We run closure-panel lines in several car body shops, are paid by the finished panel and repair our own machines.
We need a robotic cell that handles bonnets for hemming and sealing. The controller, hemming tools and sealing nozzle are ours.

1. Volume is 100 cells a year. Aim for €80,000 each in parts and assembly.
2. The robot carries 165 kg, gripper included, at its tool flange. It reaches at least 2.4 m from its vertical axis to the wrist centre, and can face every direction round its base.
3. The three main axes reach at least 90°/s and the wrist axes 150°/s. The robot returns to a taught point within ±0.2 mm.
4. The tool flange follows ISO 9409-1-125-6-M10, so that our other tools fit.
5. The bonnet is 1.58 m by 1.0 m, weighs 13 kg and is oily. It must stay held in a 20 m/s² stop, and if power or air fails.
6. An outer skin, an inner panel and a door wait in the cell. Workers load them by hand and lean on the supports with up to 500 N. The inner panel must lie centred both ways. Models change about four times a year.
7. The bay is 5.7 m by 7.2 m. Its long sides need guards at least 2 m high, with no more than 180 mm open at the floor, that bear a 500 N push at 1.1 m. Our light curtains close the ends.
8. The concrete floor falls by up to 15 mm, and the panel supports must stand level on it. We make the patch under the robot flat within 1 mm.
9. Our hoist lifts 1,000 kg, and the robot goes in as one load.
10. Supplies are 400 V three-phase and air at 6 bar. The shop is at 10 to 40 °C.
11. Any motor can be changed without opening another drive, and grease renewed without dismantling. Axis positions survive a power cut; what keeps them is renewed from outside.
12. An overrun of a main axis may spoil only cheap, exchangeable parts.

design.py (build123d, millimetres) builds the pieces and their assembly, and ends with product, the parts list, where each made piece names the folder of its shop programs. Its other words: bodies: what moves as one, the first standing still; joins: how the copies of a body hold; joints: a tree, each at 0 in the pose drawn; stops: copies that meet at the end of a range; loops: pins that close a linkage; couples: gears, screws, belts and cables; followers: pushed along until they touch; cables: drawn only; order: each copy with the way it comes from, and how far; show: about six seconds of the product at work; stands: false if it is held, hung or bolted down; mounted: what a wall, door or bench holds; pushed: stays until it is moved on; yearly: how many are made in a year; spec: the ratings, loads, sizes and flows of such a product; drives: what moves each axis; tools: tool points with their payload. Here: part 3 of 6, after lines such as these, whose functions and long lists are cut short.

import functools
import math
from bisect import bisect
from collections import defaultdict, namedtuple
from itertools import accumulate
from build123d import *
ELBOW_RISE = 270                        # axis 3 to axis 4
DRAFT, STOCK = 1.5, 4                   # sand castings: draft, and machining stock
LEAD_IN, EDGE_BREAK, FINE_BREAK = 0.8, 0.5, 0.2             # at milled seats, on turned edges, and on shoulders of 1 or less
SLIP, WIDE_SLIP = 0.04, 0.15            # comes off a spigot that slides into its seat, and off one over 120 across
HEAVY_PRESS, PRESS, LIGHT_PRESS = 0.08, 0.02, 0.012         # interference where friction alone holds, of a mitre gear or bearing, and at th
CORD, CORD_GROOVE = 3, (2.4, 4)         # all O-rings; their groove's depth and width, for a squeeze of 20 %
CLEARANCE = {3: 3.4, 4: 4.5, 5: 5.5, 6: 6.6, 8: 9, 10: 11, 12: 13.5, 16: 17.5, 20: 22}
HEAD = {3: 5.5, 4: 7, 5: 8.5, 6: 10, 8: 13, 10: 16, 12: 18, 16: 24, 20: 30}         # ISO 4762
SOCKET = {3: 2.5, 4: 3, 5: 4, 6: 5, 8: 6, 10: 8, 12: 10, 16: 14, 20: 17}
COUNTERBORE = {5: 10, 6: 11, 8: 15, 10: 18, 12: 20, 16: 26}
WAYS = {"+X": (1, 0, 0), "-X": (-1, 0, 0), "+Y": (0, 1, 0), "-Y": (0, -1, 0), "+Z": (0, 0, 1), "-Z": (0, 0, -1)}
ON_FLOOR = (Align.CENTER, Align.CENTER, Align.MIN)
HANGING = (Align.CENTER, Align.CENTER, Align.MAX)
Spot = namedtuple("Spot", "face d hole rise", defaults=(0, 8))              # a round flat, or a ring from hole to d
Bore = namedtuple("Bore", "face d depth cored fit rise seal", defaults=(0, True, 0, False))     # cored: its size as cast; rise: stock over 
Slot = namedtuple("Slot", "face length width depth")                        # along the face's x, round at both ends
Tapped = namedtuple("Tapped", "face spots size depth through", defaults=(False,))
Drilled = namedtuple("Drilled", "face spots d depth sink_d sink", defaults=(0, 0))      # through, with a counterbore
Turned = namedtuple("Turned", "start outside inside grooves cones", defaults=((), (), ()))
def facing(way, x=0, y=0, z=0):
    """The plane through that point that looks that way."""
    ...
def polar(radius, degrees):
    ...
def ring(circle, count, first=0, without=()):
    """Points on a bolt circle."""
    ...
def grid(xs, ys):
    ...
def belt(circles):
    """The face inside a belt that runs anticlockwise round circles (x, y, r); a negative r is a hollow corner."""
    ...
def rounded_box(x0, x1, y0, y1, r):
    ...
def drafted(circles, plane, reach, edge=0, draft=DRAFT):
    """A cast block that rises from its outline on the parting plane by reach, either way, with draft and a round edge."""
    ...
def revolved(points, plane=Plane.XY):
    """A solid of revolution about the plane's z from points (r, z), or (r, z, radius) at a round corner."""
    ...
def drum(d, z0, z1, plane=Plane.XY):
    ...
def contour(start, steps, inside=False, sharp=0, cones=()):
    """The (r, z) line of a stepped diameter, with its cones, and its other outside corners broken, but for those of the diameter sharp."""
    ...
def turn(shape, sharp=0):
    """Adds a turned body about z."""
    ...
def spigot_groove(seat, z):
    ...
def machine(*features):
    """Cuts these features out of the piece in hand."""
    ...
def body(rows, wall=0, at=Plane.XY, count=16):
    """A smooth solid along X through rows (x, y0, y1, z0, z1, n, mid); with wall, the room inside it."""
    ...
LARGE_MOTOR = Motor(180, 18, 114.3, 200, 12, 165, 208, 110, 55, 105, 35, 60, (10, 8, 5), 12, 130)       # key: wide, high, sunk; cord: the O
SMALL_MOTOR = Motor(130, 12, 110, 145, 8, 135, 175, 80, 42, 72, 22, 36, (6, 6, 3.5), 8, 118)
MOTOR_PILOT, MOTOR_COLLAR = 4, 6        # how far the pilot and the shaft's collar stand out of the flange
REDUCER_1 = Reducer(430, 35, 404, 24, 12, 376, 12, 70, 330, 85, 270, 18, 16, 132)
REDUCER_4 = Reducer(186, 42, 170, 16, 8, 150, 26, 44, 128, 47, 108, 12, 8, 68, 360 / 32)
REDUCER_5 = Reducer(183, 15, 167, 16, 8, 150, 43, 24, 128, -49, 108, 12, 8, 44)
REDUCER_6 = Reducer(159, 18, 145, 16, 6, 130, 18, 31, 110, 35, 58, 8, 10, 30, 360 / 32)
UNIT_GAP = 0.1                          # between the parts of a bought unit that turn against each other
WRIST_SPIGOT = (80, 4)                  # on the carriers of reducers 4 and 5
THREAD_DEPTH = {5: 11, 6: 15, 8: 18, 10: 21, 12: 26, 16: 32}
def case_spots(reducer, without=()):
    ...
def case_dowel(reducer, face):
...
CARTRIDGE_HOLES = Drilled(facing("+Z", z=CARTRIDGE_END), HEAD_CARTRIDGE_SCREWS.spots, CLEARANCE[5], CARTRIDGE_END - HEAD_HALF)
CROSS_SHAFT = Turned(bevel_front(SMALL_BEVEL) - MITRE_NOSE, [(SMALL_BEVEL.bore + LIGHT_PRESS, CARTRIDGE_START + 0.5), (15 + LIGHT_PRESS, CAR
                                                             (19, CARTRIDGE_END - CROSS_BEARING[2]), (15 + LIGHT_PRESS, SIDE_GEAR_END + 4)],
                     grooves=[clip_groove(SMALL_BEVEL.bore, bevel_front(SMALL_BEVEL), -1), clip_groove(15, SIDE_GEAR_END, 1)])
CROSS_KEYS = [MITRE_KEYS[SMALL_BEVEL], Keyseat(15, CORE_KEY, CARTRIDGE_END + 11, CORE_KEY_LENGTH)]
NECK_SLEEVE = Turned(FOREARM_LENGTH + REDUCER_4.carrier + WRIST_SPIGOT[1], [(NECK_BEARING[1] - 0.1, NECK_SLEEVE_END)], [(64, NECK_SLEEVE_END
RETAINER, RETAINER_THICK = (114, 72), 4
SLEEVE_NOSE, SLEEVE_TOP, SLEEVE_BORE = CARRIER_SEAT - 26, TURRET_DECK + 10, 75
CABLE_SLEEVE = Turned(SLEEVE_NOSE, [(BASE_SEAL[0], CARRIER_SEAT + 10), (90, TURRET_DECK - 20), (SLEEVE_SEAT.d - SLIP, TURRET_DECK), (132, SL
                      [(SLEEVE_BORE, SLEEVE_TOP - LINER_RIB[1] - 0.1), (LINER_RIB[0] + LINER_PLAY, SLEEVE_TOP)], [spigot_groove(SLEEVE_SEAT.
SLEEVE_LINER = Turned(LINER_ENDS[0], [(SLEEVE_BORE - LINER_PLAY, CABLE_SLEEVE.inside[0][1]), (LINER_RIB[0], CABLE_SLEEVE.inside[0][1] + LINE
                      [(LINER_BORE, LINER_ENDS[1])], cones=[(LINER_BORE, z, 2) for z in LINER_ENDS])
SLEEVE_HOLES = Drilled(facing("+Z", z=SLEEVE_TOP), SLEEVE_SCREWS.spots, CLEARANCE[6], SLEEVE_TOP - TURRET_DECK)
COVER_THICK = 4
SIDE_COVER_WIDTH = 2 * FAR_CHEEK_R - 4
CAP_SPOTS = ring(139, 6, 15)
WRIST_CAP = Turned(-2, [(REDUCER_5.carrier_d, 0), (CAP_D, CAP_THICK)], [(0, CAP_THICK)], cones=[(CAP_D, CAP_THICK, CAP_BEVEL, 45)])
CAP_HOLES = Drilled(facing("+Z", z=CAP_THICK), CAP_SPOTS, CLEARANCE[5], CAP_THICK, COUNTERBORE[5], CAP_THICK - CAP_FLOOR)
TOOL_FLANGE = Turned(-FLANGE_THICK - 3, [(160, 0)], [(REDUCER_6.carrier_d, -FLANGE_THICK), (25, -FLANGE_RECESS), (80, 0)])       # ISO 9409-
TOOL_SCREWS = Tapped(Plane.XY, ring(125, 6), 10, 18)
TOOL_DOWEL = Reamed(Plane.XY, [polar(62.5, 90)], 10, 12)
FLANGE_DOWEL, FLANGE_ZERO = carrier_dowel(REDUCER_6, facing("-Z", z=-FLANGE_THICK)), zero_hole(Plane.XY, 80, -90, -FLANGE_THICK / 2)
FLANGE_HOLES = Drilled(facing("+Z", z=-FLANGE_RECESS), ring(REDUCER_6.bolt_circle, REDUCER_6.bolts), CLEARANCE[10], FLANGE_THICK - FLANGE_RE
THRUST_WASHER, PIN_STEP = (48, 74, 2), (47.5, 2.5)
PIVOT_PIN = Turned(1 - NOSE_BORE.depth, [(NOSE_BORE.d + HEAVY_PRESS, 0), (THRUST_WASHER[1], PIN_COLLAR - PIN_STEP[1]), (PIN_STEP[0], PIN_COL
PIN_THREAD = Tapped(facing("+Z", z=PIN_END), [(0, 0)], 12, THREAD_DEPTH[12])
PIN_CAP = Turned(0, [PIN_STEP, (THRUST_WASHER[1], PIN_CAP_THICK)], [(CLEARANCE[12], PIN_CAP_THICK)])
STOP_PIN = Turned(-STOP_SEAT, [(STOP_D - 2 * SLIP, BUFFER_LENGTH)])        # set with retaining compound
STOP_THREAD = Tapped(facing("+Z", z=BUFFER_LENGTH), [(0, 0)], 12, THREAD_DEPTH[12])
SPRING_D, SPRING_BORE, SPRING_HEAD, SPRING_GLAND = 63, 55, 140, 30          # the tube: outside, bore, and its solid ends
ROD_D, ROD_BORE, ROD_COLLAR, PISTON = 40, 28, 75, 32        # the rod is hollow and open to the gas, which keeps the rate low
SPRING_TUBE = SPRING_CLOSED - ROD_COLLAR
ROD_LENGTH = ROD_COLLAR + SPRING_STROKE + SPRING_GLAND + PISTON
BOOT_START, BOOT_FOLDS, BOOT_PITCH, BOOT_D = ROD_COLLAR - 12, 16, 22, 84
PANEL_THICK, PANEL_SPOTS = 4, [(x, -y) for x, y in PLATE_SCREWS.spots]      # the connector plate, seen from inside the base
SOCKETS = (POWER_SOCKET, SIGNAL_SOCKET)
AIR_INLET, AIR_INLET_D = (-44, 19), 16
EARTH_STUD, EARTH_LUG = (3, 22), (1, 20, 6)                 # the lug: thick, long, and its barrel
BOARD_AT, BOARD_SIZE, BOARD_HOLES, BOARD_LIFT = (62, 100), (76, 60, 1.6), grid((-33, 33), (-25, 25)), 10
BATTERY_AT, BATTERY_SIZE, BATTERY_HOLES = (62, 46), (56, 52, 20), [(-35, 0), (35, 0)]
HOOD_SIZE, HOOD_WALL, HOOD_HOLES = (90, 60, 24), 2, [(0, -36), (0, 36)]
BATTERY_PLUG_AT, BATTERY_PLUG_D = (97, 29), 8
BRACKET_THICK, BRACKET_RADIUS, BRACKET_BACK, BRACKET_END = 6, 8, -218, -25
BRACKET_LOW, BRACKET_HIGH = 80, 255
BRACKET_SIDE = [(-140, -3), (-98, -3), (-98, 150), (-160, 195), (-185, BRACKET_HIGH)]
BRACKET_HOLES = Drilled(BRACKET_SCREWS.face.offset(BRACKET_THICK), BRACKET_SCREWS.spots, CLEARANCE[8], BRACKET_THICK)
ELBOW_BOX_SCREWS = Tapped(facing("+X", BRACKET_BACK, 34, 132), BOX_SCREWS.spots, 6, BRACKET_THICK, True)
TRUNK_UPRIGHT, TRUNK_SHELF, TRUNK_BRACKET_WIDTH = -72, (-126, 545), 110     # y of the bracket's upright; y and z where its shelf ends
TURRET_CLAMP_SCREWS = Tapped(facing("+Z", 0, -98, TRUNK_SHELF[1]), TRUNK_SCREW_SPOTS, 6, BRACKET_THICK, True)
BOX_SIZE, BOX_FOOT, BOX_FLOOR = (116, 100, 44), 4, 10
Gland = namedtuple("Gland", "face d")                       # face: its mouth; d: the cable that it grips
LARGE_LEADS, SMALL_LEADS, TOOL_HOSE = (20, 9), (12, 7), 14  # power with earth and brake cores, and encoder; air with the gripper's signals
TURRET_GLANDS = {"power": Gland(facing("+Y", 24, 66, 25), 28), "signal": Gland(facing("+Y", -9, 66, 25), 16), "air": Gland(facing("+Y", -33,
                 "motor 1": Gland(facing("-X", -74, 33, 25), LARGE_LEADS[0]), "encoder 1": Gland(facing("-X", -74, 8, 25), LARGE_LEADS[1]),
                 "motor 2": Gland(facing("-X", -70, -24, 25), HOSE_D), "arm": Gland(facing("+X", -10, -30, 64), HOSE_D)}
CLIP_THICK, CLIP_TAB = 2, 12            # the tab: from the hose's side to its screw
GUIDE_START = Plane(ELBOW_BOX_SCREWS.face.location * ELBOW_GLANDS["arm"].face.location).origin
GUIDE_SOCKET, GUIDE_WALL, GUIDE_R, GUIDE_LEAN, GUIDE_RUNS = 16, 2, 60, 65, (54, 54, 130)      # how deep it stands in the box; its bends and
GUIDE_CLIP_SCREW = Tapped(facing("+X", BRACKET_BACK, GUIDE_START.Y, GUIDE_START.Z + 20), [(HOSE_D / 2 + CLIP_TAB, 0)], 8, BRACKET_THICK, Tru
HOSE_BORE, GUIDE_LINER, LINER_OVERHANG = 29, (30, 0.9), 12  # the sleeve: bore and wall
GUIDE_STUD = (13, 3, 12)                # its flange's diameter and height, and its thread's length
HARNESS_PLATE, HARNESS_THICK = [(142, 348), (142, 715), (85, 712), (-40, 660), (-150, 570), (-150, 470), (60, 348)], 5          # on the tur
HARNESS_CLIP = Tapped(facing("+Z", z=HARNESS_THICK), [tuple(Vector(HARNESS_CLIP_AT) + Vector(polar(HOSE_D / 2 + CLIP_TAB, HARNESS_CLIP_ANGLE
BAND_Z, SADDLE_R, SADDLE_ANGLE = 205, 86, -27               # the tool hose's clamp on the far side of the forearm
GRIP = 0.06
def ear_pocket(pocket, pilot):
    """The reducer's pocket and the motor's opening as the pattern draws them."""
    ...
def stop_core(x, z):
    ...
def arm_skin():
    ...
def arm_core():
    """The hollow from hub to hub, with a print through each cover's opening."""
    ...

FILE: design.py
def make_lower_arm():
    with BuildPart() as arm:
        add(arm_skin())
        add(arm_core(), mode=Mode.SUBTRACT)
        machine(*HUB_FACES, *HUB_RECESSES, *HUB_FLOORS, *HUB_BOLT_HOLES, *COVER_SEATS, *COVER_SCREWS)
        machine(ARM_PIVOT_PAD, ARM_PIVOT_BORE, *CLAMP_PADS, CLAMP_SCREWS, ARM_BOSS_THREAD, *ARM_DOWELS, *ARM_ZEROS, *ARM_FIXTURE)
    return arm.part


@functools.cache
def elbow_skin():
    axis = facing("+X", z=ELBOW_RISE)
    case = lambda front: rounded_box(MOTOR_WALL - 10, front, ELBOW_RISE - CASE_HALF, ELBOW_RISE + CASE_HALF, 12)
    with BuildPart() as skin:
        add(drafted(ELBOW_EAR, Plane.XZ, -EAR_SEAT + 5))
        add(drafted(ELBOW_EAR, Plane.XZ, -EAR_BACK - STOCK, 14))
        add(drafted(rounded_box(MOTOR_WALL + 4, ELBOW_FRONT - 12, 150, ELBOW_RISE - 30, 20), Plane.XZ, -EAR_BACK + 5, 10))
        add(revolved([(0, MOTOR_WALL - 8), (CASE_R, MOTOR_WALL - 4, 8), (CASE_R, ELBOW_FRONT + 3, 2), (0, ELBOW_FRONT + 7)], axis))
        for x0, x1 in CASE_BANDS:
            add(revolved([(CASE_R - 2, x0 - 2), (CASE_R + BAND_RISE, x0, 2), (CASE_R + BAND_RISE, x1, 2), (CASE_R - 2, x1 + 2)], axis))
        for start, end in zip(GUSSET_BEAD, GUSSET_BEAD[1:]):
            add(drafted([(*start, BEAD_R), (*end, BEAD_R - 1)], Plane.XZ, -EAR_SEAT + 5 + BEAD_RISE, BEAD_RISE - 1))
        add(drafted(case(ELBOW_FRONT - 20), Plane.XZ, CASE_SIDE, 6))
        add(drafted(case(ELBOW_FRONT - 1), Plane.XZ, -CASE_SIDE, 6))
        add(drafted([(200, 36, 20), (226, 66, 24), (250, 135, 10), (182, 138, 10), (158, 92, 10)], facing("-Y", y=EAR_BACK + 10), EAR_BACK + 10 - EAR_WEB, 5), mode=Mode.SUBTRACT)
    return skin.part


@functools.cache
def elbow_cores():
    """The wrist gears' room with its four prints, the reducer's pocket, and the stop pin's bore."""
    wall, axis = MOTOR_WALL + 24, facing("+X", z=ELBOW_RISE)
    with BuildPart() as gears:
        add(revolved([(0, MOTOR_WALL - 50), (50, MOTOR_WALL - 50), (50, wall), (92, wall, 8), (92, ELBOW_FRONT - 32), (85, ELBOW_FRONT - 24), (85, ELBOW_FRONT + 60), (0, ELBOW_FRONT + 60)], axis))
        for y, front in ((MOTOR_PITCH, ELBOW_FRONT - 15), (-MOTOR_PITCH, ELBOW_FRONT - 37)):
            add(revolved([(0, MOTOR_WALL - 50), (50, MOTOR_WALL - 50), (50, wall), (57, wall, 3), (57, front, 3), (0, front)], facing("+X", 0, y, ELBOW_RISE)))
        with Locations((MOTOR_WALL - STOCK, 0, ELBOW_RISE)):
            Box(50, 2 * CASE_SIDE + 10, 2 * 68, align=(Align.MAX, Align.CENTER, Align.CENTER))
    with BuildPart() as ear:
        add(ear_pocket(ELBOW_POCKET, MOTOR_3_PILOT))
    return gears.part, ear.part, stop_core(*polar(*ELBOW_BUFFER))


def make_elbow_housing():
    with BuildPart() as elbow:
        add(elbow_skin())
        add(elbow_cores(), mode=Mode.SUBTRACT)
        machine(ELBOW_FACE, ELBOW_POCKET, ELBOW_RING, *ELBOW_STOP, MOTOR_3_PAD, MOTOR_3_PILOT, MOTOR_3_GROOVE, MOTOR_3_SCREWS, *ELBOW_GREASE, BRACKET_SCREWS)
        machine(WRIST_MOTOR_WALL, *WRIST_MOTOR_PILOTS, *WRIST_MOTOR_GROOVES, WRIST_MOTOR_SCREWS, FOREARM_SEAT, FOREARM_PILOT, FOREARM_SCREWS, ELBOW_FIXTURE, *CASE_FIXTURE)
        machine(*ELBOW_DOWELS, ELBOW_ZERO, *CASE_INLET, *CASE_OUTLETS)
    return elbow.part


def make_forearm():
    with BuildPart() as forearm:
        add(revolved(FOREARM_SKIN))
        add(revolved(FOREARM_ROOM), mode=Mode.SUBTRACT)
        r = (FOREARM_PILOT.d - WIDE_SLIP) / 2
        add(revolved([(r - LEAD_IN, -FOREARM_SPIGOT), (r, LEAD_IN - FOREARM_SPIGOT), (r, 0), (FOREARM_FLANGE_D / 2, 0), (FOREARM_FLANGE_D / 2, 30), (120, 30), (120, -20), (r - LEAD_IN, -20)]), mode=Mode.SUBTRACT)
        floor, z0, z1 = FOREARM_GROOVE
        add(revolved([(floor / 2, z0), (r + 1, z0), (r + 1, z1), (floor / 2, z1)]), mode=Mode.SUBTRACT)
        machine(FOREARM_ROOT, ROOT_BEARING_SEAT, RETAINER_SCREWS, FOREARM_COLLAR, FOREARM_BOLT_HOLES, BELL_FACE, BELL_SEAT, BELL_RING, *FOREARM_DOWELS, FOREARM_ZERO)
        machine(BULKHEAD_FACE, FOREARM_SEAL_SEAT, *FOREARM_DRAIN)
    return forearm.part


@functools.cache
def wrist_skin():
    with BuildPart() as skin:
        add(revolved([(0, WRIST_BACK - 10), (WRIST_FLANGE_D / 2 + 3, WRIST_BACK - 10), (WRIST_FLANGE_D / 2 + 3, WRIST_BACK + 22), (40, WRIST_BACK + 30), (0, WRIST_BACK + 30)], facing("+X")))
        add(body(NECK_ROWS, count=8))
        add(revolved([(0, -HEAD_HALF - 10), (HEAD_R, -HEAD_HALF - 10), (HEAD_R, HEAD_HALF - HEAD_BEVEL), (HEAD_R - HEAD_BEVEL - 3, HEAD_HALF + 3), (0, HEAD_HALF + 11)], facing("+Y")))
    return skin.part


@functools.cache
def wrist_core():
    with BuildPart() as core:
        add(drum(62, WRIST_BACK - 10, 0, facing("+X")))
        add(drum(WRIST_FLANGE_D + 20, WRIST_BACK - 36, WRIST_BACK - 3, facing("+X")))
        add(drum(2 * HEAD_R + 16, HEAD_HALF + 3, HEAD_HALF + 36, facing("-Y")))
        add(revolved([(0, -HEAD_HALF - 10), (HEAD_PILOT.cored / 2, -HEAD_HALF - 10), (HEAD_PILOT.cored / 2, 37, 4), (0, 37)], facing("+Y")))
    return core.part


def make_wrist_body():
    with BuildPart() as wrist:
        add(wrist_skin())
        add(wrist_core(), mode=Mode.SUBTRACT)
        add(revolved([(0, WRIST_BACK), *contour(WRIST_BACK, NECK_BORE, inside=True)[:-1], (NECK_BORE[-1][0] / 2, NECK_BORE[-1][1]), (0, NECK_BORE[-1][1])], facing("+X")), mode=Mode.SUBTRACT)
        machine(Spot(WRIST_RING.face, WRIST_FLANGE_D + 10), Spot(WRIST_RING.face.offset(-30), WRIST_FLANGE_D + 10, WRIST_FLANGE_D, 30), WRIST_RING, HEAD_NEAR, HEAD_PILOT, HEAD_RING, HEAD_FAR, HEAD_CARTRIDGE_SEAT, HEAD_CARTRIDGE_SCREWS)
        machine(*WRIST_DOWELS, *WRIST_ZEROS, *HEAD_PORTS)
    return wrist.part

@functools.cache
def tilt_skin():
    with BuildPart() as skin:
        add(drafted([(0, 0, NEAR_CHEEK_R), (120, 0, 38)], Plane.XZ, STOCK - NEAR_CHEEK, 5))
        add(drafted([(0, 0, FAR_CHEEK_R), (CROSS_X, 0, FAR_CHEEK_R)], Plane.XZ, -FAR_CHEEK - STOCK, 4))
        add(revolved([(0, 100), (TILT_R, 104, 10), (TILT_R, TILT_FRONT + 8), (0, TILT_FRONT + 8)], facing("+X")))
    return skin.part


@functools.cache
def tilt_core():
    """The gap between the cheeks, cut back to clear the neck at both ends of the tilt, with the seats and the gears' rooms."""
    slant = 180 - TILT_RANGE
    apex = NECK_ROOM / math.sin(math.radians(slant))
    far_x, far_z = polar(150, slant)
    with BuildPart() as gap:
        with BuildSketch(Plane.XZ):
            Polygon((-130, far_z), (-130, -far_z), (apex + far_x, -far_z), (apex, 0), (apex + far_x, far_z), align=None)
        extrude(amount=CHEEK_GAP, both=True)
        add(revolved([(0, -CHEEK_GAP), (HEAD_R + 3, -CHEEK_GAP), (HEAD_R + 3, CHEEK_GAP - HEAD_BEVEL - 2), (HEAD_R + 1 - HEAD_BEVEL, CHEEK_GAP), (0, CHEEK_GAP)], facing("+Y")))
        add(drum(NEAR_CHEEK_SEAT.cored, 0, 140, facing("-Y")))
        add(drum(40, 0, -NEAR_CHEEK - 14, facing("-Y", CROSS_X + 8)))
        add(drum(SUPPORT_SEAT.cored, 0, 150, facing("+Y")))
        add(drum(CROSS_RECESS.cored, CHEEK_GAP + 1, FAR_CHEEK, facing("+Y", CROSS_X)))
        add(drafted([(0, 0, GEAR_POCKET.width / 2 - 3), (CROSS_X, 0, GEAR_POCKET.width / 2 - 3)], Plane.XZ.offset(-GEAR_FLOOR - 3), -70))
        add(revolved([(0, CROSS_X - 26), (32, CROSS_X - 26, 24), (32, TILT_FRONT - 16), (61, TILT_FRONT - 16, 3), (61, TILT_FRONT + 3), (TILT_R + 1, TILT_FRONT + 3),
                      (TILT_R + 1, TILT_FRONT + 50), (0, TILT_FRONT + 50)], facing("+X")))
    return gap.part


def make_tilt_housing():
    with BuildPart() as tilt:
        add(tilt_skin())
        add(tilt_core(), mode=Mode.SUBTRACT)
        machine(NEAR_CHEEK_FACE, NEAR_CHEEK_SEAT, NEAR_CHEEK_RING, TILT_FIXTURE, TILT_FACE, TILT_SEAT, TILT_RING, *TILT_DOWELS, *TILT_ZEROS, *TILT_PORTS)
        machine(FAR_CHEEK_FACE, GEAR_POCKET, SUPPORT_SEAT, SUPPORT_SEAL_SEAT, CROSS_RECESS, CROSS_SEAT, CROSS_SCREWS, SIDE_COVER_SCREWS)
    return tilt.part


# ================================================================ gears and shafts
def flank(module, teeth, radii):
    """Half the tooth's angle, in degrees, at each of these radii."""
    pitch = module * teeth / 2
    roll = lambda r: math.acos(min(pitch * math.cos(math.radians(PRESSURE_ANGLE)) / r, 1))
    involute = lambda r: math.tan(roll(r)) - roll(r)
    return [math.degrees(module * (math.pi / 2 - BACKLASH) / 2 / pitch + involute(pitch) - involute(r)) for r in radii]


def toothed(teeth):
    """The face of a spur gear, with a tooth on +x."""
    m, step = teeth.module, 360 / teeth.teeth
    radii = [m * (teeth.teeth / 2 + k) for k in (-1, -0.5, 0, 0.5, 1)]
    halves, root = flank(m, teeth.teeth, radii), m * (teeth.teeth / 2 - 1.25)
    edges = []
    for at in (k * step for k in range(teeth.teeth)):
        rising, falling = ([polar(r, at + side * a) for r, a in zip(radii, halves)] for side in (-1, 1))
        floor = [polar(root + rise * m, at + step / 2 + side * (step / 2 - halves[0]) * out) for side, out, rise in ((-1, 0.68, 0.06), (0, 0, 0), (1, 0.68, 0.06))]
        edges += [Edge.make_spline(rising), Edge.make_three_point_arc(rising[-1], polar(radii[-1], at), falling[-1]), Edge.make_spline(falling[::-1]),
                  Edge.make_spline([falling[0], *floor, polar(radii[0], at + step - halves[0])])]
    return Face(Wire(edges))


def keyway_top(bore, key):
    return bore / 2 + key[1] - key[2] + 0.2


def keyway(bore, key, z0, z1):
    """Cuts a hub's keyway on the +x side."""
    with Locations((0, 0, z0)):
        Box(keyway_top(bore, key), key[0], z1 - z0, align=(Align.MIN, Align.CENTER, Align.MIN), mode=Mode.SUBTRACT)


def key_slot(seat):
    return Slot(Plane((seat.shaft / 2, 0, seat.middle), x_dir=(0, 0, 1), z_dir=(1, 0, 0)), seat.length, seat.key[0], seat.key[2])


def key_place(seat):
    return key_slot(seat).face.offset(-seat.key[2]).location


def parallel_key(seat):
    with BuildPart() as key:
        with BuildSketch():
            SlotOverall(seat.length, seat.key[0])
        extrude(amount=seat.key[1])
    return key.part


def spur_gear(gear, *holes):
    """Case hardened to 60 HRC, with bore and flanks ground after that, to ISO 1328 grade 6, for up to 17 m/s.
    At peak torque, with dynamic factors of 1.5 to 2.1 and a face factor of 1.3, the flanks bear 560 MPa (pinion 1), 350 (pinions 4 and 5) and 420 (side gears), and pit at 1500."""
    teeth = gear.teeth
    with BuildPart() as wheel:
        turn(gear.blank._replace(outside=[(min(d, tip_d(teeth) - 5 * teeth.module), z) for d, z in gear.blank.outside]), sharp=tip_d(teeth) - 5 * teeth.module)
        with BuildSketch(Plane.XY.offset(teeth.z0)):
            add(toothed(teeth))
            Circle(tip_d(teeth) / 2 - 3 * teeth.module, mode=Mode.SUBTRACT)
        extrude(amount=teeth.z1 - teeth.z0)
        if gear.key:
            keyway(gear.bore, gear.key, 0, gear.blank.outside[-1][1])
        machine(*holes)
    return wheel.part


def turned_piece(shape, *features):
    with BuildPart() as piece:
        turn(shape)
        machine(*features)
    return piece.part


def keyseat(seat):
    """Cuts it into the shaft in hand."""
    slot = key_slot(seat)
    machine(slot._replace(face=slot.face.offset(1), depth=slot.depth + 1))


def shaft(shape, seats):
    with BuildPart() as piece:
        turn(shape)
        for seat in seats:
            keyseat(seat)
    return piece.part


def make_centre_gear():
    return spur_gear(CENTRE_GEAR, CENTRE_GEAR_HOLES)


def make_pinion_1():
    return spur_gear(PINION_1)


def make_pinion_4():
    return spur_gear(PINION_4)


def make_pinion_5():
    return spur_gear(PINION_5)


def make_gear_4():
    return spur_gear(GEAR_4)


def make_gear_5():
    return spur_gear(GEAR_5)


def make_side_gear():
    return spur_gear(SIDE_GEAR)


def make_outer_shaft():
    return shaft(SHAFT_4, SHAFT_4_KEYS)


def make_middle_shaft():
    return shaft(SHAFT_5, SHAFT_5_KEYS)


def make_inner_shaft():
    return shaft(SHAFT_6, SHAFT_6_KEYS)


def make_bearing_spacer():
    return turned_piece(CORE_SPACER)


def make_cross_shaft():
    return shaft(CROSS_SHAFT, CROSS_KEYS)


def make_cartridge():
    return turned_piece(CARTRIDGE, CARTRIDGE_HOLES)


def make_neck_sleeve():
    return turned_piece(NECK_SLEEVE)


def make_cable_sleeve():
    return turned_piece(CABLE_SLEEVE, SLEEVE_HOLES)


def make_sleeve_liner():
    return turned_piece(SLEEVE_LINER)


TRUNK_CLAMP_HOLES = Drilled(facing("+Z", z=TRUNK_CLAMP[2]), TRUNK_SCREW_SPOTS, CLEARANCE[6], TRUNK_CLAMP[2])
TRUNK_SEATS = [[Bore(facing(way, x, side * TRUNK_CLAMP[1] / 2), TURRET_GLANDS[name].d - TRUNK_SQUEEZE, TRUNK_CLAMP[1] / 2 + 0.5) for name, x in TRUNK_PLACES.items()]
               for way, side in (("-Y", -1), ("+Y", 1))]


def make_trunk_clamp():
    """One half, on its joint face."""
    with BuildPart() as clamp:
        Box(*TRUNK_CLAMP, align=ON_FLOOR)
        machine(*TRUNK_SEATS[0], *TRUNK_SEATS[1], TRUNK_CLAMP_HOLES)
    return clamp.part


def make_wrist_cap():
    return turned_piece(WRIST_CAP, CAP_HOLES)


def make_tool_flange():
    return turned_piece(TOOL_FLANGE, FLANGE_HOLES, TOOL_SCREWS, TOOL_DOWEL, FLANGE_DOWEL, FLANGE_ZERO)


def make_pivot_pin():
    return turned_piece(PIVOT_PIN, PIN_THREAD)


def make_pin_cap():
    return turned_piece(PIN_CAP)


def make_stop_pin():
    return turned_piece(STOP_PIN, STOP_THREAD)


def guide_path(overhang=0):
    """The centre line of the hose guide, in the elbow's frame: up, leaning forward, and out across the lower arm."""
    point, heading, edges = GUIDE_START - Vector(0, 0, GUIDE_SOCKET + overhang), Vector(0, 0, 1), []
    for run, toward, angle in zip((GUIDE_RUNS[0] + overhang, *GUIDE_RUNS[1:]), ("+X", "-Y", None), (GUIDE_LEAN, 90, 0)):
        edges.append(Edge.make_line(point, point + heading * run))
        point += heading * run
        if toward:
            side = Vector(WAYS[toward])
            on_bend = [point + (heading * math.sin(a) + side * (1 - math.cos(a))) * GUIDE_R for a in (0, math.radians(angle) / 2, math.radians(angle))]
            edges.append(Edge.make_three_point_arc(*on_bend))
            point, heading = on_bend[-1], edges[-1] % 1
    return Wire(edges)


def bent_tube(path, bore, wall):
    with BuildPart() as tube:
        with BuildSketch(Plane(path @ 0)):
            Circle(bore / 2 + wall)
            Circle(bore / 2, mode=Mode.SUBTRACT)
        sweep(path=path)
    return tube.part


def make_hose_guide():
    return bent_tube(guide_path(), HOSE_D - 2 * GUIDE_WALL, GUIDE_WALL)


def make_guide_liner():
    return bent_tube(guide_path(LINER_OVERHANG), *GUIDE_LINER)


def guide_stud_face():
    """The top of the earth stud's flange, on the far side of the guide's middle straight; its y points back along the tube."""
    straight = guide_path().edges().filter_by(GeomType.LINE).sort_by(Axis.Z)[1]
    return Plane(straight @ 0.5 + Vector(0, HOSE_D / 2 + GUIDE_STUD[1]), x_dir=Vector(0, 1, 0).cross(straight % 0.5), z_dir=WAYS["+Y"])


# ================================================================ sheet
def round_plate(d, thick, bore=0, spots=(), hole=0):
    with BuildPart() as plate:
        with BuildSketch():
            Circle(d / 2)
            if bore:
                Circle(bore / 2, mode=Mode.SUBTRACT)
            if spots:
                with Locations(*spots):
                    Circle(hole / 2, mode=Mode.SUBTRACT)
        extrude(amount=thick)
    return plate.part


def make_shoulder_cover():
    return round_plate(COVER_SEATS[0].d - 4, COVER_THICK, 0, COVER_SCREWS[0].spots, CLEARANCE[6])


def make_elbow_cover():
    return round_plate(COVER_SEATS[1].d - 4, COVER_THICK, 0, COVER_SCREWS[1].spots, CLEARANCE[6])


def make_bearing_retainer():
    return round_plate(RETAINER[0], RETAINER_THICK, RETAINER[1], RETAINER_SCREWS.spots, CLEARANCE[5])


def make_stop_lever():
    with BuildPart() as lever:
        with BuildSketch():
            add(belt([(0, 0, LEVER_ROOT), (LEVER_LENGTH + LEVER_NOSE, 0, LEVER_TIP - LEVER_NOSE * (LEVER_ROOT - LEVER_TIP) / LEVER_LENGTH)]))
        extrude(amount=LEVER_THICK)
        machine(LEVER_EYE)
    return lever.part


HARNESS_HOLES = Drilled(facing("+Z", z=HARNESS_THICK), [(x, -y) for x, y in HARNESS_SCREWS.spots], CLEARANCE[8], HARNESS_THICK)


def make_harness_plate():
    with BuildPart() as plate:
        with BuildSketch() as outline:
            Polygon(*HARNESS_PLATE, align=None)
            fillet(outline.vertices(), 10)
        extrude(amount=HARNESS_THICK)
        machine(HARNESS_HOLES, HARNESS_CLIP)
    return plate.part


def make_side_cover():
    with BuildPart() as cover:
        with BuildSketch():
            SlotCenterToCenter(CROSS_X, SIDE_COVER_WIDTH)
            with Locations(*SIDE_COVER_SCREWS.spots):
                Circle(CLEARANCE[5] / 2, mode=Mode.SUBTRACT)
        extrude(amount=COVER_THICK)
    return cover.part


SOCKET_THREADS = Tapped(facing("+Z", z=PANEL_THICK), [(s.at[0] + u, s.at[1] + v) for s in SOCKETS for u, v in s.holes], 4, PANEL_THICK, True)
BATTERY_THREADS, HOOD_THREADS = (SOCKET_THREADS._replace(spots=[(BATTERY_AT[0] + u, BATTERY_AT[1] + v) for u, v in holes]) for holes in (BATTERY_HOLES, HOOD_HOLES))
STANDOFF_HOLES = Drilled(SOCKET_THREADS.face, [(BOARD_AT[0] + u, BOARD_AT[1] + v) for u, v in BOARD_HOLES], 4.2, PANEL_THICK)
BATTERY_PLUG_HOLE = Drilled(SOCKET_THREADS.face, [BATTERY_PLUG_AT], BATTERY_PLUG_D, PANEL_THICK)


def connector_blank():
    with BuildSketch() as blank:
        with Locations((0, 3)):
            RectangleRounded(2 * TUNNEL_HALF - 2, TUNNEL_TOP - 3, 5, align=(Align.CENTER, Align.MIN))
        with Locations(*PANEL_SPOTS, EARTH_STUD):
            Circle(CLEARANCE[6] / 2, mode=Mode.SUBTRACT)
        for housing in SOCKETS:
            with Locations(housing.at):
                RectangleRounded(*housing.cutout, 2, mode=Mode.SUBTRACT)
        with Locations(AIR_INLET):
            Circle(AIR_INLET_D / 2 + 0.25, mode=Mode.SUBTRACT)
    return blank.sketch


def make_connector_plate():
    with BuildPart() as plate:
        extrude(connector_blank(), PANEL_THICK)
        machine(SOCKET_THREADS, BATTERY_THREADS, HOOD_THREADS, STANDOFF_HOLES, BATTERY_PLUG_HOLE)
    return plate.part


def make_elbow_bracket():
    t, r = BRACKET_THICK, BRACKET_RADIUS
    root = BRACKET_BACK + r
    with BuildPart() as bracket:
        with BuildSketch(Plane.XZ.offset(-EAR_BACK)):
            Polygon(*BRACKET_SIDE, (root, BRACKET_HIGH), (root, BRACKET_LOW), (root + 15, BRACKET_LOW), align=None)
        extrude(amount=-t)
        with BuildSketch(Plane.XY.offset(BRACKET_LOW)):
            with Locations((root, EAR_BACK - r)):
                Circle(r + t)
                Circle(r, mode=Mode.SUBTRACT)
                Rectangle(r + t, r + t, align=(Align.MAX, Align.MIN), mode=Mode.INTERSECT)
            with Locations((BRACKET_BACK, BRACKET_END)):
                Rectangle(t, EAR_BACK - r - BRACKET_END, align=(Align.MAX, Align.MIN))
        extrude(amount=BRACKET_HIGH - BRACKET_LOW)
        machine(BRACKET_HOLES, ELBOW_BOX_SCREWS, GUIDE_CLIP_SCREW)
    return bracket.part


def trunk_foot_holes():
    """Cuts the liner's hole and those of the sleeve's screws out of the sketch in hand."""
    Circle(SLEEVE_BORE / 2 + 0.5, mode=Mode.SUBTRACT)
    with Locations(*SLEEVE_SCREWS.spots):
        Circle(CLEARANCE[6] / 2, mode=Mode.SUBTRACT)


def make_trunk_bracket():
    t, r, half, (end, top) = BRACKET_THICK, BRACKET_RADIUS, TRUNK_BRACKET_WIDTH / 2, TRUNK_SHELF
    bends = {r: [(TRUNK_UPRIGHT, SLEEVE_TOP + t), (TRUNK_UPRIGHT - t, top - t)], r + t: [(TRUNK_UPRIGHT - t, SLEEVE_TOP), (TRUNK_UPRIGHT, top)]}
    with BuildPart() as bracket:
        with BuildSketch(Plane.YZ) as side:
            Polygon((-half, SLEEVE_TOP), (-half, SLEEVE_TOP + t), bends[r][0], bends[r + t][1], (end, top), (end, top - t), bends[r][1], bends[r + t][0], align=None)
            for radius, corners in bends.items():
                fillet([side.vertices().sort_by_distance((*corner, 0))[0] for corner in corners], radius)
        extrude(amount=half, both=True)
        with BuildSketch(Plane.XY.offset(SLEEVE_TOP)):
            Rectangle(2 * half, 2 * half)
            trunk_foot_holes()
        extrude(amount=t)
        machine(TURRET_CLAMP_SCREWS)
    return bracket.part


def make_backup_board():
    with BuildPart() as board:
        with BuildSketch():
            RectangleRounded(*BOARD_SIZE[:2], 2)
            with Locations(*BOARD_HOLES):
                Circle(1.6, mode=Mode.SUBTRACT)
        extrude(amount=BOARD_SIZE[2])
    return board.part


# ================================================================ bought units
def stepped(start, steps, grow=0):
    """A plain stepped solid about z; with grow, the room that it turns in."""
    line, z0 = [], start - grow
    for k, (d, z1) in enumerate(steps):
        z1 += grow if k + 1 == len(steps) or d > steps[k + 1][0] else -grow
        line, z0 = line + [(d / 2 + grow, z0), (d / 2 + grow, z1)], z1
    return revolved([(0, line[0][1]), *line, (0, z0)])


def rotor_steps(motor):
    return [(motor.shaft_d - SLIP, -MOTOR_COLLAR), (motor.shaft_d + 5, motor.flange + 18), (motor.rotor_d, motor.stack - 15), (motor.shaft_d, motor.stack + 18),
            (motor.rotor_d + 10, motor.stack + 26), (motor.shaft_d, motor.length - 4), (10, motor.length + 14), (motor.cap_d / 2, motor.length + 17)]


def motor_body(motor, z0, z1):
    """Adds a length of the square housing, with its corners cut away for the screws."""
    half, notch = motor.square / 2, HEAD[motor.screw] / 2 + 4
    size = 2 * (half - polar(motor.circle / 2, 45)[0] + notch)
    with BuildSketch() as outline:
        Rectangle(motor.square, motor.square)
        with Locations(*grid((-half, half), (-half, half))):
            RectangleRounded(size, size, notch, mode=Mode.SUBTRACT)
    extrude(Plane.XY.offset(z0) * outline.sketch, z1 - z0)


def motor_plugs(motor):
    """The power and the encoder plug: angled on the large motors, straight on the small one."""
    if motor is not SMALL_MOTOR:
        return Gland(facing("+Y", 0, motor.square / 2 + 14, motor.length + 17), LARGE_LEADS[0]), Gland(facing("+Y", 0, motor.cap_d / 2 + 20, motor.length + motor.cap - 9), LARGE_LEADS[1])
    return Gland(facing("+Z", 0, -motor.cap_d / 2 - 12, motor.length + 30), SMALL_LEADS[0]), Gland(facing("+Z", z=motor.length + motor.cap + 14), SMALL_LEADS[1])


def gland(mouth, length):
    """Adds a plug or cable gland behind its mouth."""
    add(drum(mouth.d + 5, -6, 0, mouth.face))
    add(drum(mouth.d + 9, -length, -6, mouth.face))


def motor_stator(motor):
    with BuildPart() as stator:
        with BuildSketch():
            RectangleRounded(motor.square, motor.square, motor.screw)
            with Locations(*ring(motor.circle, 4, 45)):
                Circle(CLEARANCE[motor.screw] / 2, mode=Mode.SUBTRACT)
        extrude(amount=motor.flange)
        motor_body(motor, motor.flange, motor.stack)
        add(drum(motor.pilot - SLIP, -MOTOR_PILOT, 0))
        with PolarLocations(motor.square / 2, 4):
            with Locations(*[(0, k * motor.square / 8, motor.flange + 12) for k in range(-2, 3)]):
                Box(6, 6, motor.stack - motor.flange - 24, align=ON_FLOOR, mode=Mode.SUBTRACT)
        add(stepped(-motor.shaft, rotor_steps(motor), UNIT_GAP), mode=Mode.SUBTRACT)
    return stator.part


def motor_rotor(motor):
    seat = Keyseat(motor.shaft_d, motor.key, -(motor.shaft + MOTOR_COLLAR) / 2, motor.shaft - MOTOR_COLLAR - 6)
    with BuildPart() as rotor:
        add(stepped(-motor.shaft, rotor_steps(motor)))
        chamfer(rotor.faces().sort_by(Axis.Z)[0].edges(), LEAD_IN)
        add(key_place(seat) * parallel_key(seat))
        machine(end_thread(motor))
    return rotor.part


def end_thread(motor):
    return Tapped(facing("-Z", z=-motor.shaft), [(0, 0)], motor.end_screw, THREAD_DEPTH[motor.end_screw] + 4)


def motor_brake(motor):
    plug = motor_plugs(motor)[0]
    with BuildPart() as brake:
        motor_body(motor, motor.stack, motor.length)
        chamfer(brake.faces().sort_by(Axis.Z)[-1].edges(), 2)
        gland(plug, 32)
        if motor is not SMALL_MOTOR:
            with Locations((0, motor.cap_d / 2 + 16, motor.length - 1)):
                Box(34, 28, 33, align=ON_FLOOR)
        add(stepped(-motor.shaft, rotor_steps(motor), 3 * UNIT_GAP), mode=Mode.SUBTRACT)
    return brake.part


def motor_encoder(motor):
    with BuildPart() as encoder:
        add(drum(motor.cap_d, motor.length, motor.length + motor.cap))
        fillet(encoder.faces().sort_by(Axis.Z)[-1].edges(), 3)
        gland(motor_plugs(motor)[1], 24 if motor is not SMALL_MOTOR else 16)
        add(stepped(-motor.shaft, rotor_steps(motor), 3 * UNIT_GAP), mode=Mode.SUBTRACT)
    return encoder.part


def carrier_steps(reducer):
    d, low, high = reducer.carrier_d - (WIDE_SLIP if reducer.carrier_d > 120 else SLIP), min(reducer.carrier, -reducer.back), reducer.carrier if reducer.carrier > 0 else reducer.front - 7
    return low, [(d, 12 - reducer.back), (reducer.body_d - 12, reducer.front - 18), (d, high)]


def input_steps(reducer):
    low, steps = carrier_steps(reducer)
    return low, [(reducer.bore - SLIP, 0), (reducer.bore + 8, 8), (reducer.bore - SLIP, steps[-1][1] - (0 if reducer in (REDUCER_1, REDUCER_4, REDUCER_5) else 6))]


def carrier_holes(reducer):
    """Threads for the link or, at the wrist, holes for screws that pass right through into the wrist body."""
    low, steps = carrier_steps(reducer)
    high = steps[-1][1]
    if reducer in (REDUCER_4, REDUCER_5):
        face, spots = (facing("-Z", z=low), WRIST_RING.spots) if reducer is REDUCER_4 else (facing("+Z", z=high), HEAD_RING.spots)
        return Drilled(face, spots, CLEARANCE[8], high - low, COUNTERBORE[8], high - low - 58)
    return Tapped(facing("+Z", z=high), ring(reducer.bolt_circle, reducer.bolts), reducer.bolt, THREAD_DEPTH[reducer.bolt])


CAP_THREADS = Tapped(facing("+Z", z=REDUCER_5.front), CAP_SPOTS, 5, THREAD_DEPTH[5])
# Through these ways an anvil backs a reducer's input while its mitre gear is pressed on. The wrist cap shuts the first; a sealing cap, kept in by the tool flange, the second
SEALING_CAP = (28, 4)
SEALING_CAP_SEAT = Bore(facing("+Z", z=REDUCER_6.carrier), *SEALING_CAP)
ANVIL_WAY_5, ANVIL_WAY_6 = Drilled(CAP_THREADS.face, [(0, 0)], 40, 8), Drilled(SEALING_CAP_SEAT.face, [(0, 0)], 24, 8)
INPUT_1_THREADS = Tapped(facing("-Z", z=TURRET_SEAT - INPUT_1_TOP), CENTRE_GEAR_HOLES.spots, 8, THREAD_DEPTH[8])

def cord_z(reducer):
    return 6 - reducer.back


def reducer_case(reducer):
    r, (floor, z0, z1) = (reducer.body_d - WIDE_SLIP) / 2, spigot_groove(reducer.body_d, cord_z(reducer))
    groove = [(r, z0), (floor / 2, z0), (floor / 2, z1), (r, z1)]
    with BuildPart() as case:
        add(revolved([(0, -reducer.back), (r - 1, -reducer.back), (r, 1 - reducer.back), *groove, (r, 0), (reducer.flange_d / 2, 0), (reducer.flange_d / 2, reducer.flange - 1),
                      (reducer.flange_d / 2 - 1, reducer.flange), (r, reducer.flange), (r, reducer.front), (0, reducer.front)]))
        low, steps = carrier_steps(reducer)
        add(stepped(low, [*steps[:-1], (steps[-1][0], steps[-1][1] + 0.5)], UNIT_GAP), mode=Mode.SUBTRACT)
        machine(Drilled(facing("+Z", z=reducer.flange), case_spots(reducer), CLEARANCE[reducer.screw], reducer.flange))
        machine(clocking_slot(opposite(case_dowel(reducer, Plane.XY))), *REDUCER_PORTS.get(reducer, ()))
        if reducer is REDUCER_5:            # its end wall, with the cap's seat and a way to each carrier screw and to the input's back
            machine(CAP_THREADS, Bore(CAP_THREADS.face, reducer.carrier_d + SLIP, -WRIST_CAP.start, 0, False), Drilled(CAP_THREADS.face, HEAD_RING.spots, COUNTERBORE[8], 8), ANVIL_WAY_5)
    return case.part


def reducer_carrier(reducer):
    face = facing("+Z" if reducer.carrier > 0 else "-Z", z=reducer.carrier)
    pin = carrier_dowel(reducer, face, face.z_dir.Z)
    with BuildPart() as carrier:
        add(stepped(*carrier_steps(reducer)))
        if reducer in (REDUCER_4, REDUCER_5):
            add(drum(WRIST_SPIGOT[0] - SLIP, 0, WRIST_SPIGOT[1], face))
        low, steps = input_steps(reducer)
        add(stepped(low - 10, [*steps[:-1], (steps[-1][0], steps[-1][1] + 10 * (reducer is REDUCER_4))], UNIT_GAP), mode=Mode.SUBTRACT)
        machine(carrier_holes(reducer), clocking_slot(pin._replace(depth=pin.depth + 1)))
        if reducer is REDUCER_6:
            machine(SEALING_CAP_SEAT, ANVIL_WAY_6)
    return carrier.part


def reducer_input(reducer):
    low, steps = input_steps(reducer)
    with BuildPart() as gear:
        if reducer is REDUCER_1:            # a tube that carries the centre gear
            add(stepped(TURRET_SEAT - INPUT_1_TOP, [*steps[:-1], (steps[-1][0], steps[-1][1] - 2)]))
            add(drum(INPUT_1_BORE, -100, 100), mode=Mode.SUBTRACT)
            machine(INPUT_1_THREADS)
        elif reducer is REDUCER_4:          # a tube on the end of the outer shaft
            add(stepped(low, steps))
            add(stepped(low, [(50, SHAFT_4_END - FOREARM_LENGTH + 1), (44, 100)]), mode=Mode.SUBTRACT)
            keyway(50, TUBE_KEY, low, SHAFT_4_END - FOREARM_LENGTH + 1)
        elif reducer in (REDUCER_5, REDUCER_6):     # a stub for the mitre gear
            bevel, apex = (LARGE_BEVEL, NEAR_CHEEK) if reducer is REDUCER_5 else (SMALL_BEVEL, CROSS_X - TILT_FRONT)
            front, seat = apex + bevel_front(bevel), bevel.bore + (PRESS if bevel is LARGE_BEVEL else LIGHT_PRESS)
            floor, z0, z1 = clip_groove(SMALL_BEVEL.bore, front, -1)
            nose = [(seat, z0), (floor, z1)] * (bevel is SMALL_BEVEL)
            add(stepped(front - MITRE_NOSE * bool(nose), [*nose, (seat, apex + bevel.back + SHIMS[bevel.bore][1]), *steps]))
            keyseat(MITRE_KEYS[bevel]._replace(middle=apex + MITRE_KEYS[bevel].middle))
        else:                               # a socket for the motor's shaft
            face = EAR_SEAT - EAR_BACK
            add(stepped(face + MOTOR_COLLAR + 2, steps))
            add(drum(LARGE_MOTOR.shaft_d, face, face + LARGE_MOTOR.shaft + 2), mode=Mode.SUBTRACT)
            keyway(LARGE_MOTOR.shaft_d, LARGE_MOTOR.key, face, face + LARGE_MOTOR.shaft + 2)
    return gear.part


def o_ring(bore):
    with BuildPart() as cord:
        Torus((bore + CORD) / 2, CORD / 2)
    return cord.part


def mitre_gear(bevel):
    """Its apex is the origin. The teeth are those of the spur gear that its back cone unrolls to."""
    m, pitch = bevel.module, bevel.module * bevel.teeth / 2
    cone = pitch * math.sqrt(2)
    toe = 1 - bevel.face / cone
    heights = [k * m for k in (-1.5, -0.5, 0, 0.5, 1)]
    widths = [(cone + h) * math.sin(math.radians(a)) - 0.04 * m for h, a in zip(heights, flank(m, bevel.teeth * math.sqrt(2), [cone + h for h in heights]))]
    on_back = lambda h, w=0: Vector(pitch + h / math.sqrt(2), w, pitch - h / math.sqrt(2))
    heel = [on_back(h - w * w / 2 / cone, w) for h, w in zip(heights + heights[::-1], widths + [-w for w in widths[::-1]])]
    root = on_back(-1.25 * m)
    with BuildPart() as gear:
        add(revolved([(bevel.bore / 2, bevel_front(bevel)), (root.X * toe - 0.5, bevel_front(bevel)), (root.X * toe, root.Z * toe), (root.X, root.Z), (root.X - 2, root.Z + 2),
                      (bevel.hub_d / 2, root.Z + 2), (bevel.hub_d / 2, bevel.back), (bevel.bore / 2, bevel.back)]))
        with PolarLocations(0, bevel.teeth):
            add(Solid.make_loft([Wire.make_polygon([p * k for p in heel]) for k in (toe + 0.005, 0.995)], ruled=True))
        keyway(bevel.bore, bevel.key, 0, bevel.back)
        machine(*[MITRE_THREAD] * (bevel is LARGE_BEVEL))
    return gear.part


def make_coupling():
    """Two keyed hubs and a steel bellows, which takes up the offset between motor and shaft."""
    step = SMALL_MOTOR.shaft - MOTOR_COLLAR + 0.5
    folds = [(COUPLING_D / 2 - 1 - 4 * (k % 2 == 0), COUPLING_HUB + (step - COUPLING_HUB) * k / 6) for k in range(7)]
    with BuildPart() as coupling:
        turn(Turned(0, [(COUPLING_D, COUPLING_HUB)], [(SMALL_MOTOR.shaft_d, COUPLING_HUB)]))
        add(revolved([*folds, *[(r - 1.5, z) for r, z in folds[::-1]]]))
        turn(Turned(step, [(COUPLING_D, COUPLING_LENGTH)], [(15, COUPLING_LENGTH)]))
        keyway(SMALL_MOTOR.shaft_d, SMALL_MOTOR.key, 0, COUPLING_HUB)
        keyway(15, CORE_KEY, step, COUPLING_LENGTH)
        machine(*COUPLING_THREADS)
    return coupling.part


def inner_ring(size):
    d, outside, width = size
    return round_plate(d + 0.32 * (outside - d), width, d)


def outer_ring(size):
    d, outside, width = size
    shield, race = (d + 0.32 * (outside - d)) / 2 + 0.05, (outside - 0.32 * (outside - d)) / 2
    with BuildPart() as outer:
        add(revolved([(shield, 0.3), (race, 0.3), (race, 0), (outside / 2, 0), (outside / 2, width), (race, width), (race, width - 0.3), (shield, width - 0.3)]))
    return outer.part


def needle_inner_ring(size):
    return round_plate(NEEDLE_RACES[size], size[2], size[0])


def needle_outer_ring(size):
    return round_plate(size[1], NEEDLE_WIDTHS[size], NEEDLE_RACES[size] + 0.1)


def make_thrust_washer():
    bore, outside, thick = THRUST_WASHER
    return round_plate(outside, thick, bore)


def shim(bore):
    """DIN 988."""
    outside, thick = SHIMS[bore]
    return round_plate(outside - 0.1, thick, bore + 0.1)


def lip_seal(size):
    r, outer, width = size[0] / 2, (size[1] + SEAL_GRIP) / 2, size[2]
    with BuildPart() as seal:
        add(revolved([(r + 1, 0), (outer, 0), (outer, width), (outer - 2.5, width), (outer - 2.5, 2.5), (r + 3, 2.5), (r + 2.5, width - 1), (r - LIP_GRIP / 2, width - 3)]))
    return seal.part


def sealing_cap():
    """A rubber-covered cup, open toward the grease."""
    outer, width = (SEALING_CAP[0] + SEAL_GRIP) / 2, SEALING_CAP[1]
    with BuildPart() as cap:
        add(revolved([(outer - 2, 0), (outer, 0), (outer, width), (0, width), (0, width - 1.5), (outer - 2, width - 1.5)]))
    return cap.part


def spring_eye(d):
    """Adds an eye about y at the origin."""
    add(drum(d, 0.5 - EYE_BEARING[2] / 2, EYE_BEARING[2] / 2 - 0.5, facing("-Y")))
    add(drum(EYE_BEARING[1] - PRESS, -50, 50, facing("-Y")), mode=Mode.SUBTRACT)


def make_spring_tube():
    """It hangs from its eye."""
    with BuildPart() as tube:
        add(revolved([(0, -20), (16, -20), (18, -75), (SPRING_D / 2, -130), (SPRING_D / 2, -SPRING_TUBE), (ROD_D / 2 + 0.05, -SPRING_TUBE), (ROD_D / 2 + 0.05, SPRING_GLAND - SPRING_TUBE),
                      (SPRING_BORE / 2, SPRING_GLAND - SPRING_TUBE), (SPRING_BORE / 2, -SPRING_HEAD), (0, -SPRING_HEAD)]))
        spring_eye(88)
    return tube.part


def make_spring_rod():
    with BuildPart() as rod:
        add(stepped(20, [(36, BOOT_START - 4), (SPRING_D + 2, ROD_COLLAR), (ROD_D, ROD_LENGTH - PISTON), (SPRING_BORE - UNIT_GAP, ROD_LENGTH)]))
        add(drum(ROD_BORE, ROD_COLLAR + 10, ROD_LENGTH), mode=Mode.SUBTRACT)
        with PolarLocations((ROD_D + SPRING_BORE) / 4, 4):
            add(drum(4, ROD_LENGTH - PISTON, ROD_LENGTH), mode=Mode.SUBTRACT)
        spring_eye(112)
    return rod.part


def make_spring_boot():
    inner, z0 = SPRING_D / 2 + 1, ROD_COLLAR
    folds = [(inner if k % 2 == 0 else BOOT_D / 2 - 3, z0 + k * BOOT_PITCH / 2) for k in range(2 * BOOT_FOLDS + 1)]
    with BuildPart() as boot:
        add(revolved([(inner, BOOT_START), *folds, *[(r + 3, z) for r, z in folds[::-1]], (inner + 3, BOOT_START)]))
    return boot.part


def make_buffer():
    return turned_piece(Turned(BUFFER_START, [(BUFFER_D, BUFFER_LENGTH)], [(STOP_D, BUFFER_LENGTH)]))


def make_grease_nipple():
    with BuildPart() as nipple:
        with BuildSketch():
            RegularPolygon(7, 6, major_radius=False)
        extrude(amount=6)
        add(revolved([(0, -10), (5, -10), (5, 1), (2.5, 7), (2.5, 10), (3.25, 12), (2.25, 15), (0, 15)]))
    return nipple.part


def hose_clip(d, play, height=None):
    """Its tab lies on the pad, and the hose runs along y."""
    offset, height = d / 2 + CLIP_TAB, height or d / 2 + CLIP_THICK + 0.5
    with BuildPart() as clip:
        with BuildSketch(Plane.XZ):
            with Locations((-12, 0)):
                Rectangle(offset + 12, 2 * CLIP_THICK, align=Align.MIN)
            with Locations((offset, height)):
                Rectangle(d / 2, height, align=(Align.CENTER, Align.MAX))
                Circle((d + play) / 2 + CLIP_THICK)
                Circle((d + play) / 2, mode=Mode.SUBTRACT)
        extrude(amount=12, both=True)
        add(drum(CLEARANCE[8], 0, 5), mode=Mode.SUBTRACT)
    return clip.part


def make_band_clamp():
    with BuildPart() as clamp:
        with BuildSketch():
            Circle(TUBE_R + 0.8)
            with Locations((SADDLE_R, 0)):
                Circle(TOOL_HOSE / 2 + 4)
                Rectangle(SADDLE_R - TUBE_R + 1, TOOL_HOSE + 4, align=(Align.MAX, Align.CENTER))
                Circle(TOOL_HOSE / 2 + 0.5, mode=Mode.SUBTRACT)
            Circle(TUBE_R - GRIP / 2, mode=Mode.SUBTRACT)
        extrude(amount=8, both=True)
    return clamp.part


def make_hole_plug():
    with BuildPart() as plug:
        add(stepped(-8, [(FIXTURE_D + GRIP, 0), (12, 1.5)]))
    return plug.part


def make_earth_lug():
    thick, length, barrel = EARTH_LUG
    with BuildPart() as lug:
        with BuildSketch():
            Circle(6)
            Rectangle(barrel - 1, length - 6, align=(Align.CENTER, Align.MIN))
            Circle(CLEARANCE[6] / 2, mode=Mode.SUBTRACT)
        extrude(amount=thick)
        add(drum(barrel, length / 2, length, facing("+Y", z=barrel / 2 + 0.2)))
    return lug.part


def make_earth_stud():
    """Its foot is molten to the round of the tube."""
    d, high, thread = GUIDE_STUD
    with BuildPart() as pin:
        add(stepped(-2 * high, [(d, 0), (6, thread)]))
        add(drum(HOSE_D, -d, d, facing("+Y", z=-high - HOSE_D / 2)), mode=Mode.SUBTRACT)
    return pin.part


def junction_box(glands, tube=None):
    """tube: the gland that takes the hose guide."""
    length, width, height = BOX_SIZE
    with BuildPart() as box:
        with BuildSketch(Plane.XY.offset(BOX_FOOT)):
            RectangleRounded(length, width, 8)
        extrude(amount=height - BOX_FOOT)
        chamfer(box.faces().sort_by(Axis.Z)[-1].edges(), 2)
        with Locations((0, 0, BOX_FOOT + 3)):
            Box(length - 46, width - 8, height - BOX_FOOT - 6, align=ON_FLOOR, mode=Mode.SUBTRACT)
        with Locations(*BOX_SCREWS.spots):
            Cylinder(11, BOX_FOOT, align=ON_FLOOR)
        for mouth in glands.values():
            gland(mouth, 44 if mouth.face.origin.Z > height + 15 else 14 if mouth.face.z_dir.Z or mouth.d == HOSE_D else 18)
        if tube:
            add(drum(tube.d + 0.2, -GUIDE_SOCKET, 0, tube.face), mode=Mode.SUBTRACT)
            add(drum(tube.d - 3, -GUIDE_SOCKET - 2 * LINER_OVERHANG, 0, tube.face), mode=Mode.SUBTRACT)
        machine(Drilled(facing("+Z", z=height), BOX_SCREWS.spots, CLEARANCE[6], height, COUNTERBORE[6] + 1, height - BOX_FLOOR))
    return box.part


def bulkhead_socket(housing):
    """It stands on the outside of the plate, with its insert through the cut-out."""
    length = housing.cutout[0]
    with BuildPart() as socket:
        with BuildSketch():
            RectangleRounded(housing.length, 43, 4)
            with Locations(*housing.holes):
                Circle(CLEARANCE[4] / 2, mode=Mode.SUBTRACT)
        extrude(amount=4)
        with BuildSketch(Plane.XY.offset(4)):
            RectangleRounded(length + 7, 43, 5)
            RectangleRounded(length, 36, 3, mode=Mode.SUBTRACT)
            Rectangle(length - 8, 28)
        extrude(amount=23)
        Box(length - 6, 32, 20, align=HANGING)
        with Locations((2 - length / 2, 15, 4)):            # its coding rib
            Box(8, 8, 20, align=ON_FLOOR)
    return socket.part


def make_air_inlet():
    with BuildPart() as inlet:
        with BuildSketch():
            RegularPolygon(10.5, 6, major_radius=False)
        extrude(amount=6)
        add(stepped(-20, [(AIR_INLET_D, 6), (15, 20)]))
        add(drum(8, -20, 20), mode=Mode.SUBTRACT)
    return inlet.part


def make_battery():
    with BuildPart() as battery:
        with BuildSketch():
            RectangleRounded(2 * BATTERY_HOLES[1][0] + 12, 16, 5)
            with Locations(*BATTERY_HOLES):
                Circle(CLEARANCE[4] / 2, mode=Mode.SUBTRACT)
        extrude(amount=4)
        with BuildSketch():
            RectangleRounded(*BATTERY_SIZE[:2], 5)
        extrude(amount=BATTERY_SIZE[2])
    return battery.part


def make_battery_cover():
    length, width, height = HOOD_SIZE
    with BuildPart() as hood:
        with BuildSketch():
            RectangleRounded(14, 2 * HOOD_HOLES[1][1] + 12, 5)
            with Locations(*HOOD_HOLES):
                Circle(CLEARANCE[4] / 2, mode=Mode.SUBTRACT)
        extrude(amount=HOOD_WALL)
        with BuildSketch():
            RectangleRounded(length, width, 5)
        extrude(amount=height)
        fillet(hood.faces().sort_by(Axis.Z)[-1].edges(), 2)
        with BuildSketch():
            RectangleRounded(length - 2 * HOOD_WALL, width - 2 * HOOD_WALL, 3)
        extrude(amount=height - HOOD_WALL, mode=Mode.SUBTRACT)
    return hood.part


def make_battery_plug():
    """The socket in the plate, with the battery's angled plug in it."""
    with BuildPart() as plug:
        add(stepped(-10, [(BATTERY_PLUG_D + GRIP, 0), (11, 18)]))
    return plug.part


# ================================================================ standard fasteners
HEXAGON = {6: (10, 4, 5.2), 10: (16, 6.4, 8.4), 12: (18, 7.5, 10.8), 16: (24, 10, 14.8), 20: (30, 12.5, 18)}     # across flats; height of a head and of a nut


def cap_screw(size, length):
    """ISO 4762."""
    with BuildPart() as screw:
        add(stepped(-length, [(size, 0), (HEAD[size], size)]))
        with BuildSketch(Plane.XY.offset(size)):
            RegularPolygon(SOCKET[size] / 2, 6, major_radius=False)
        extrude(amount=-0.55 * size, mode=Mode.SUBTRACT)
    return screw.part


def set_screw(size, length):
    """ISO 4026."""
    with BuildPart() as screw:
        Cylinder(size / 2, length, align=HANGING)
        chamfer(screw.faces().sort_by(Axis.Z)[0].edges(), size / 10)
        with BuildSketch():
            RegularPolygon(size / 4, 6, major_radius=False)
        extrude(amount=-0.6 * size, mode=Mode.SUBTRACT)
    return screw.part


def shoulder_screw(d, length, size, thread):
    """ISO 7379."""
    with BuildPart() as screw:
        add(stepped(-length - thread, [(size, -length), (d - SLIP, 0), (1.5 * d, 0.7 * d)]))
        with BuildSketch(Plane.XY.offset(0.7 * d)):
            RegularPolygon(d / 4, 6, major_radius=False)
        extrude(amount=-0.4 * d, mode=Mode.SUBTRACT)
    return screw.part
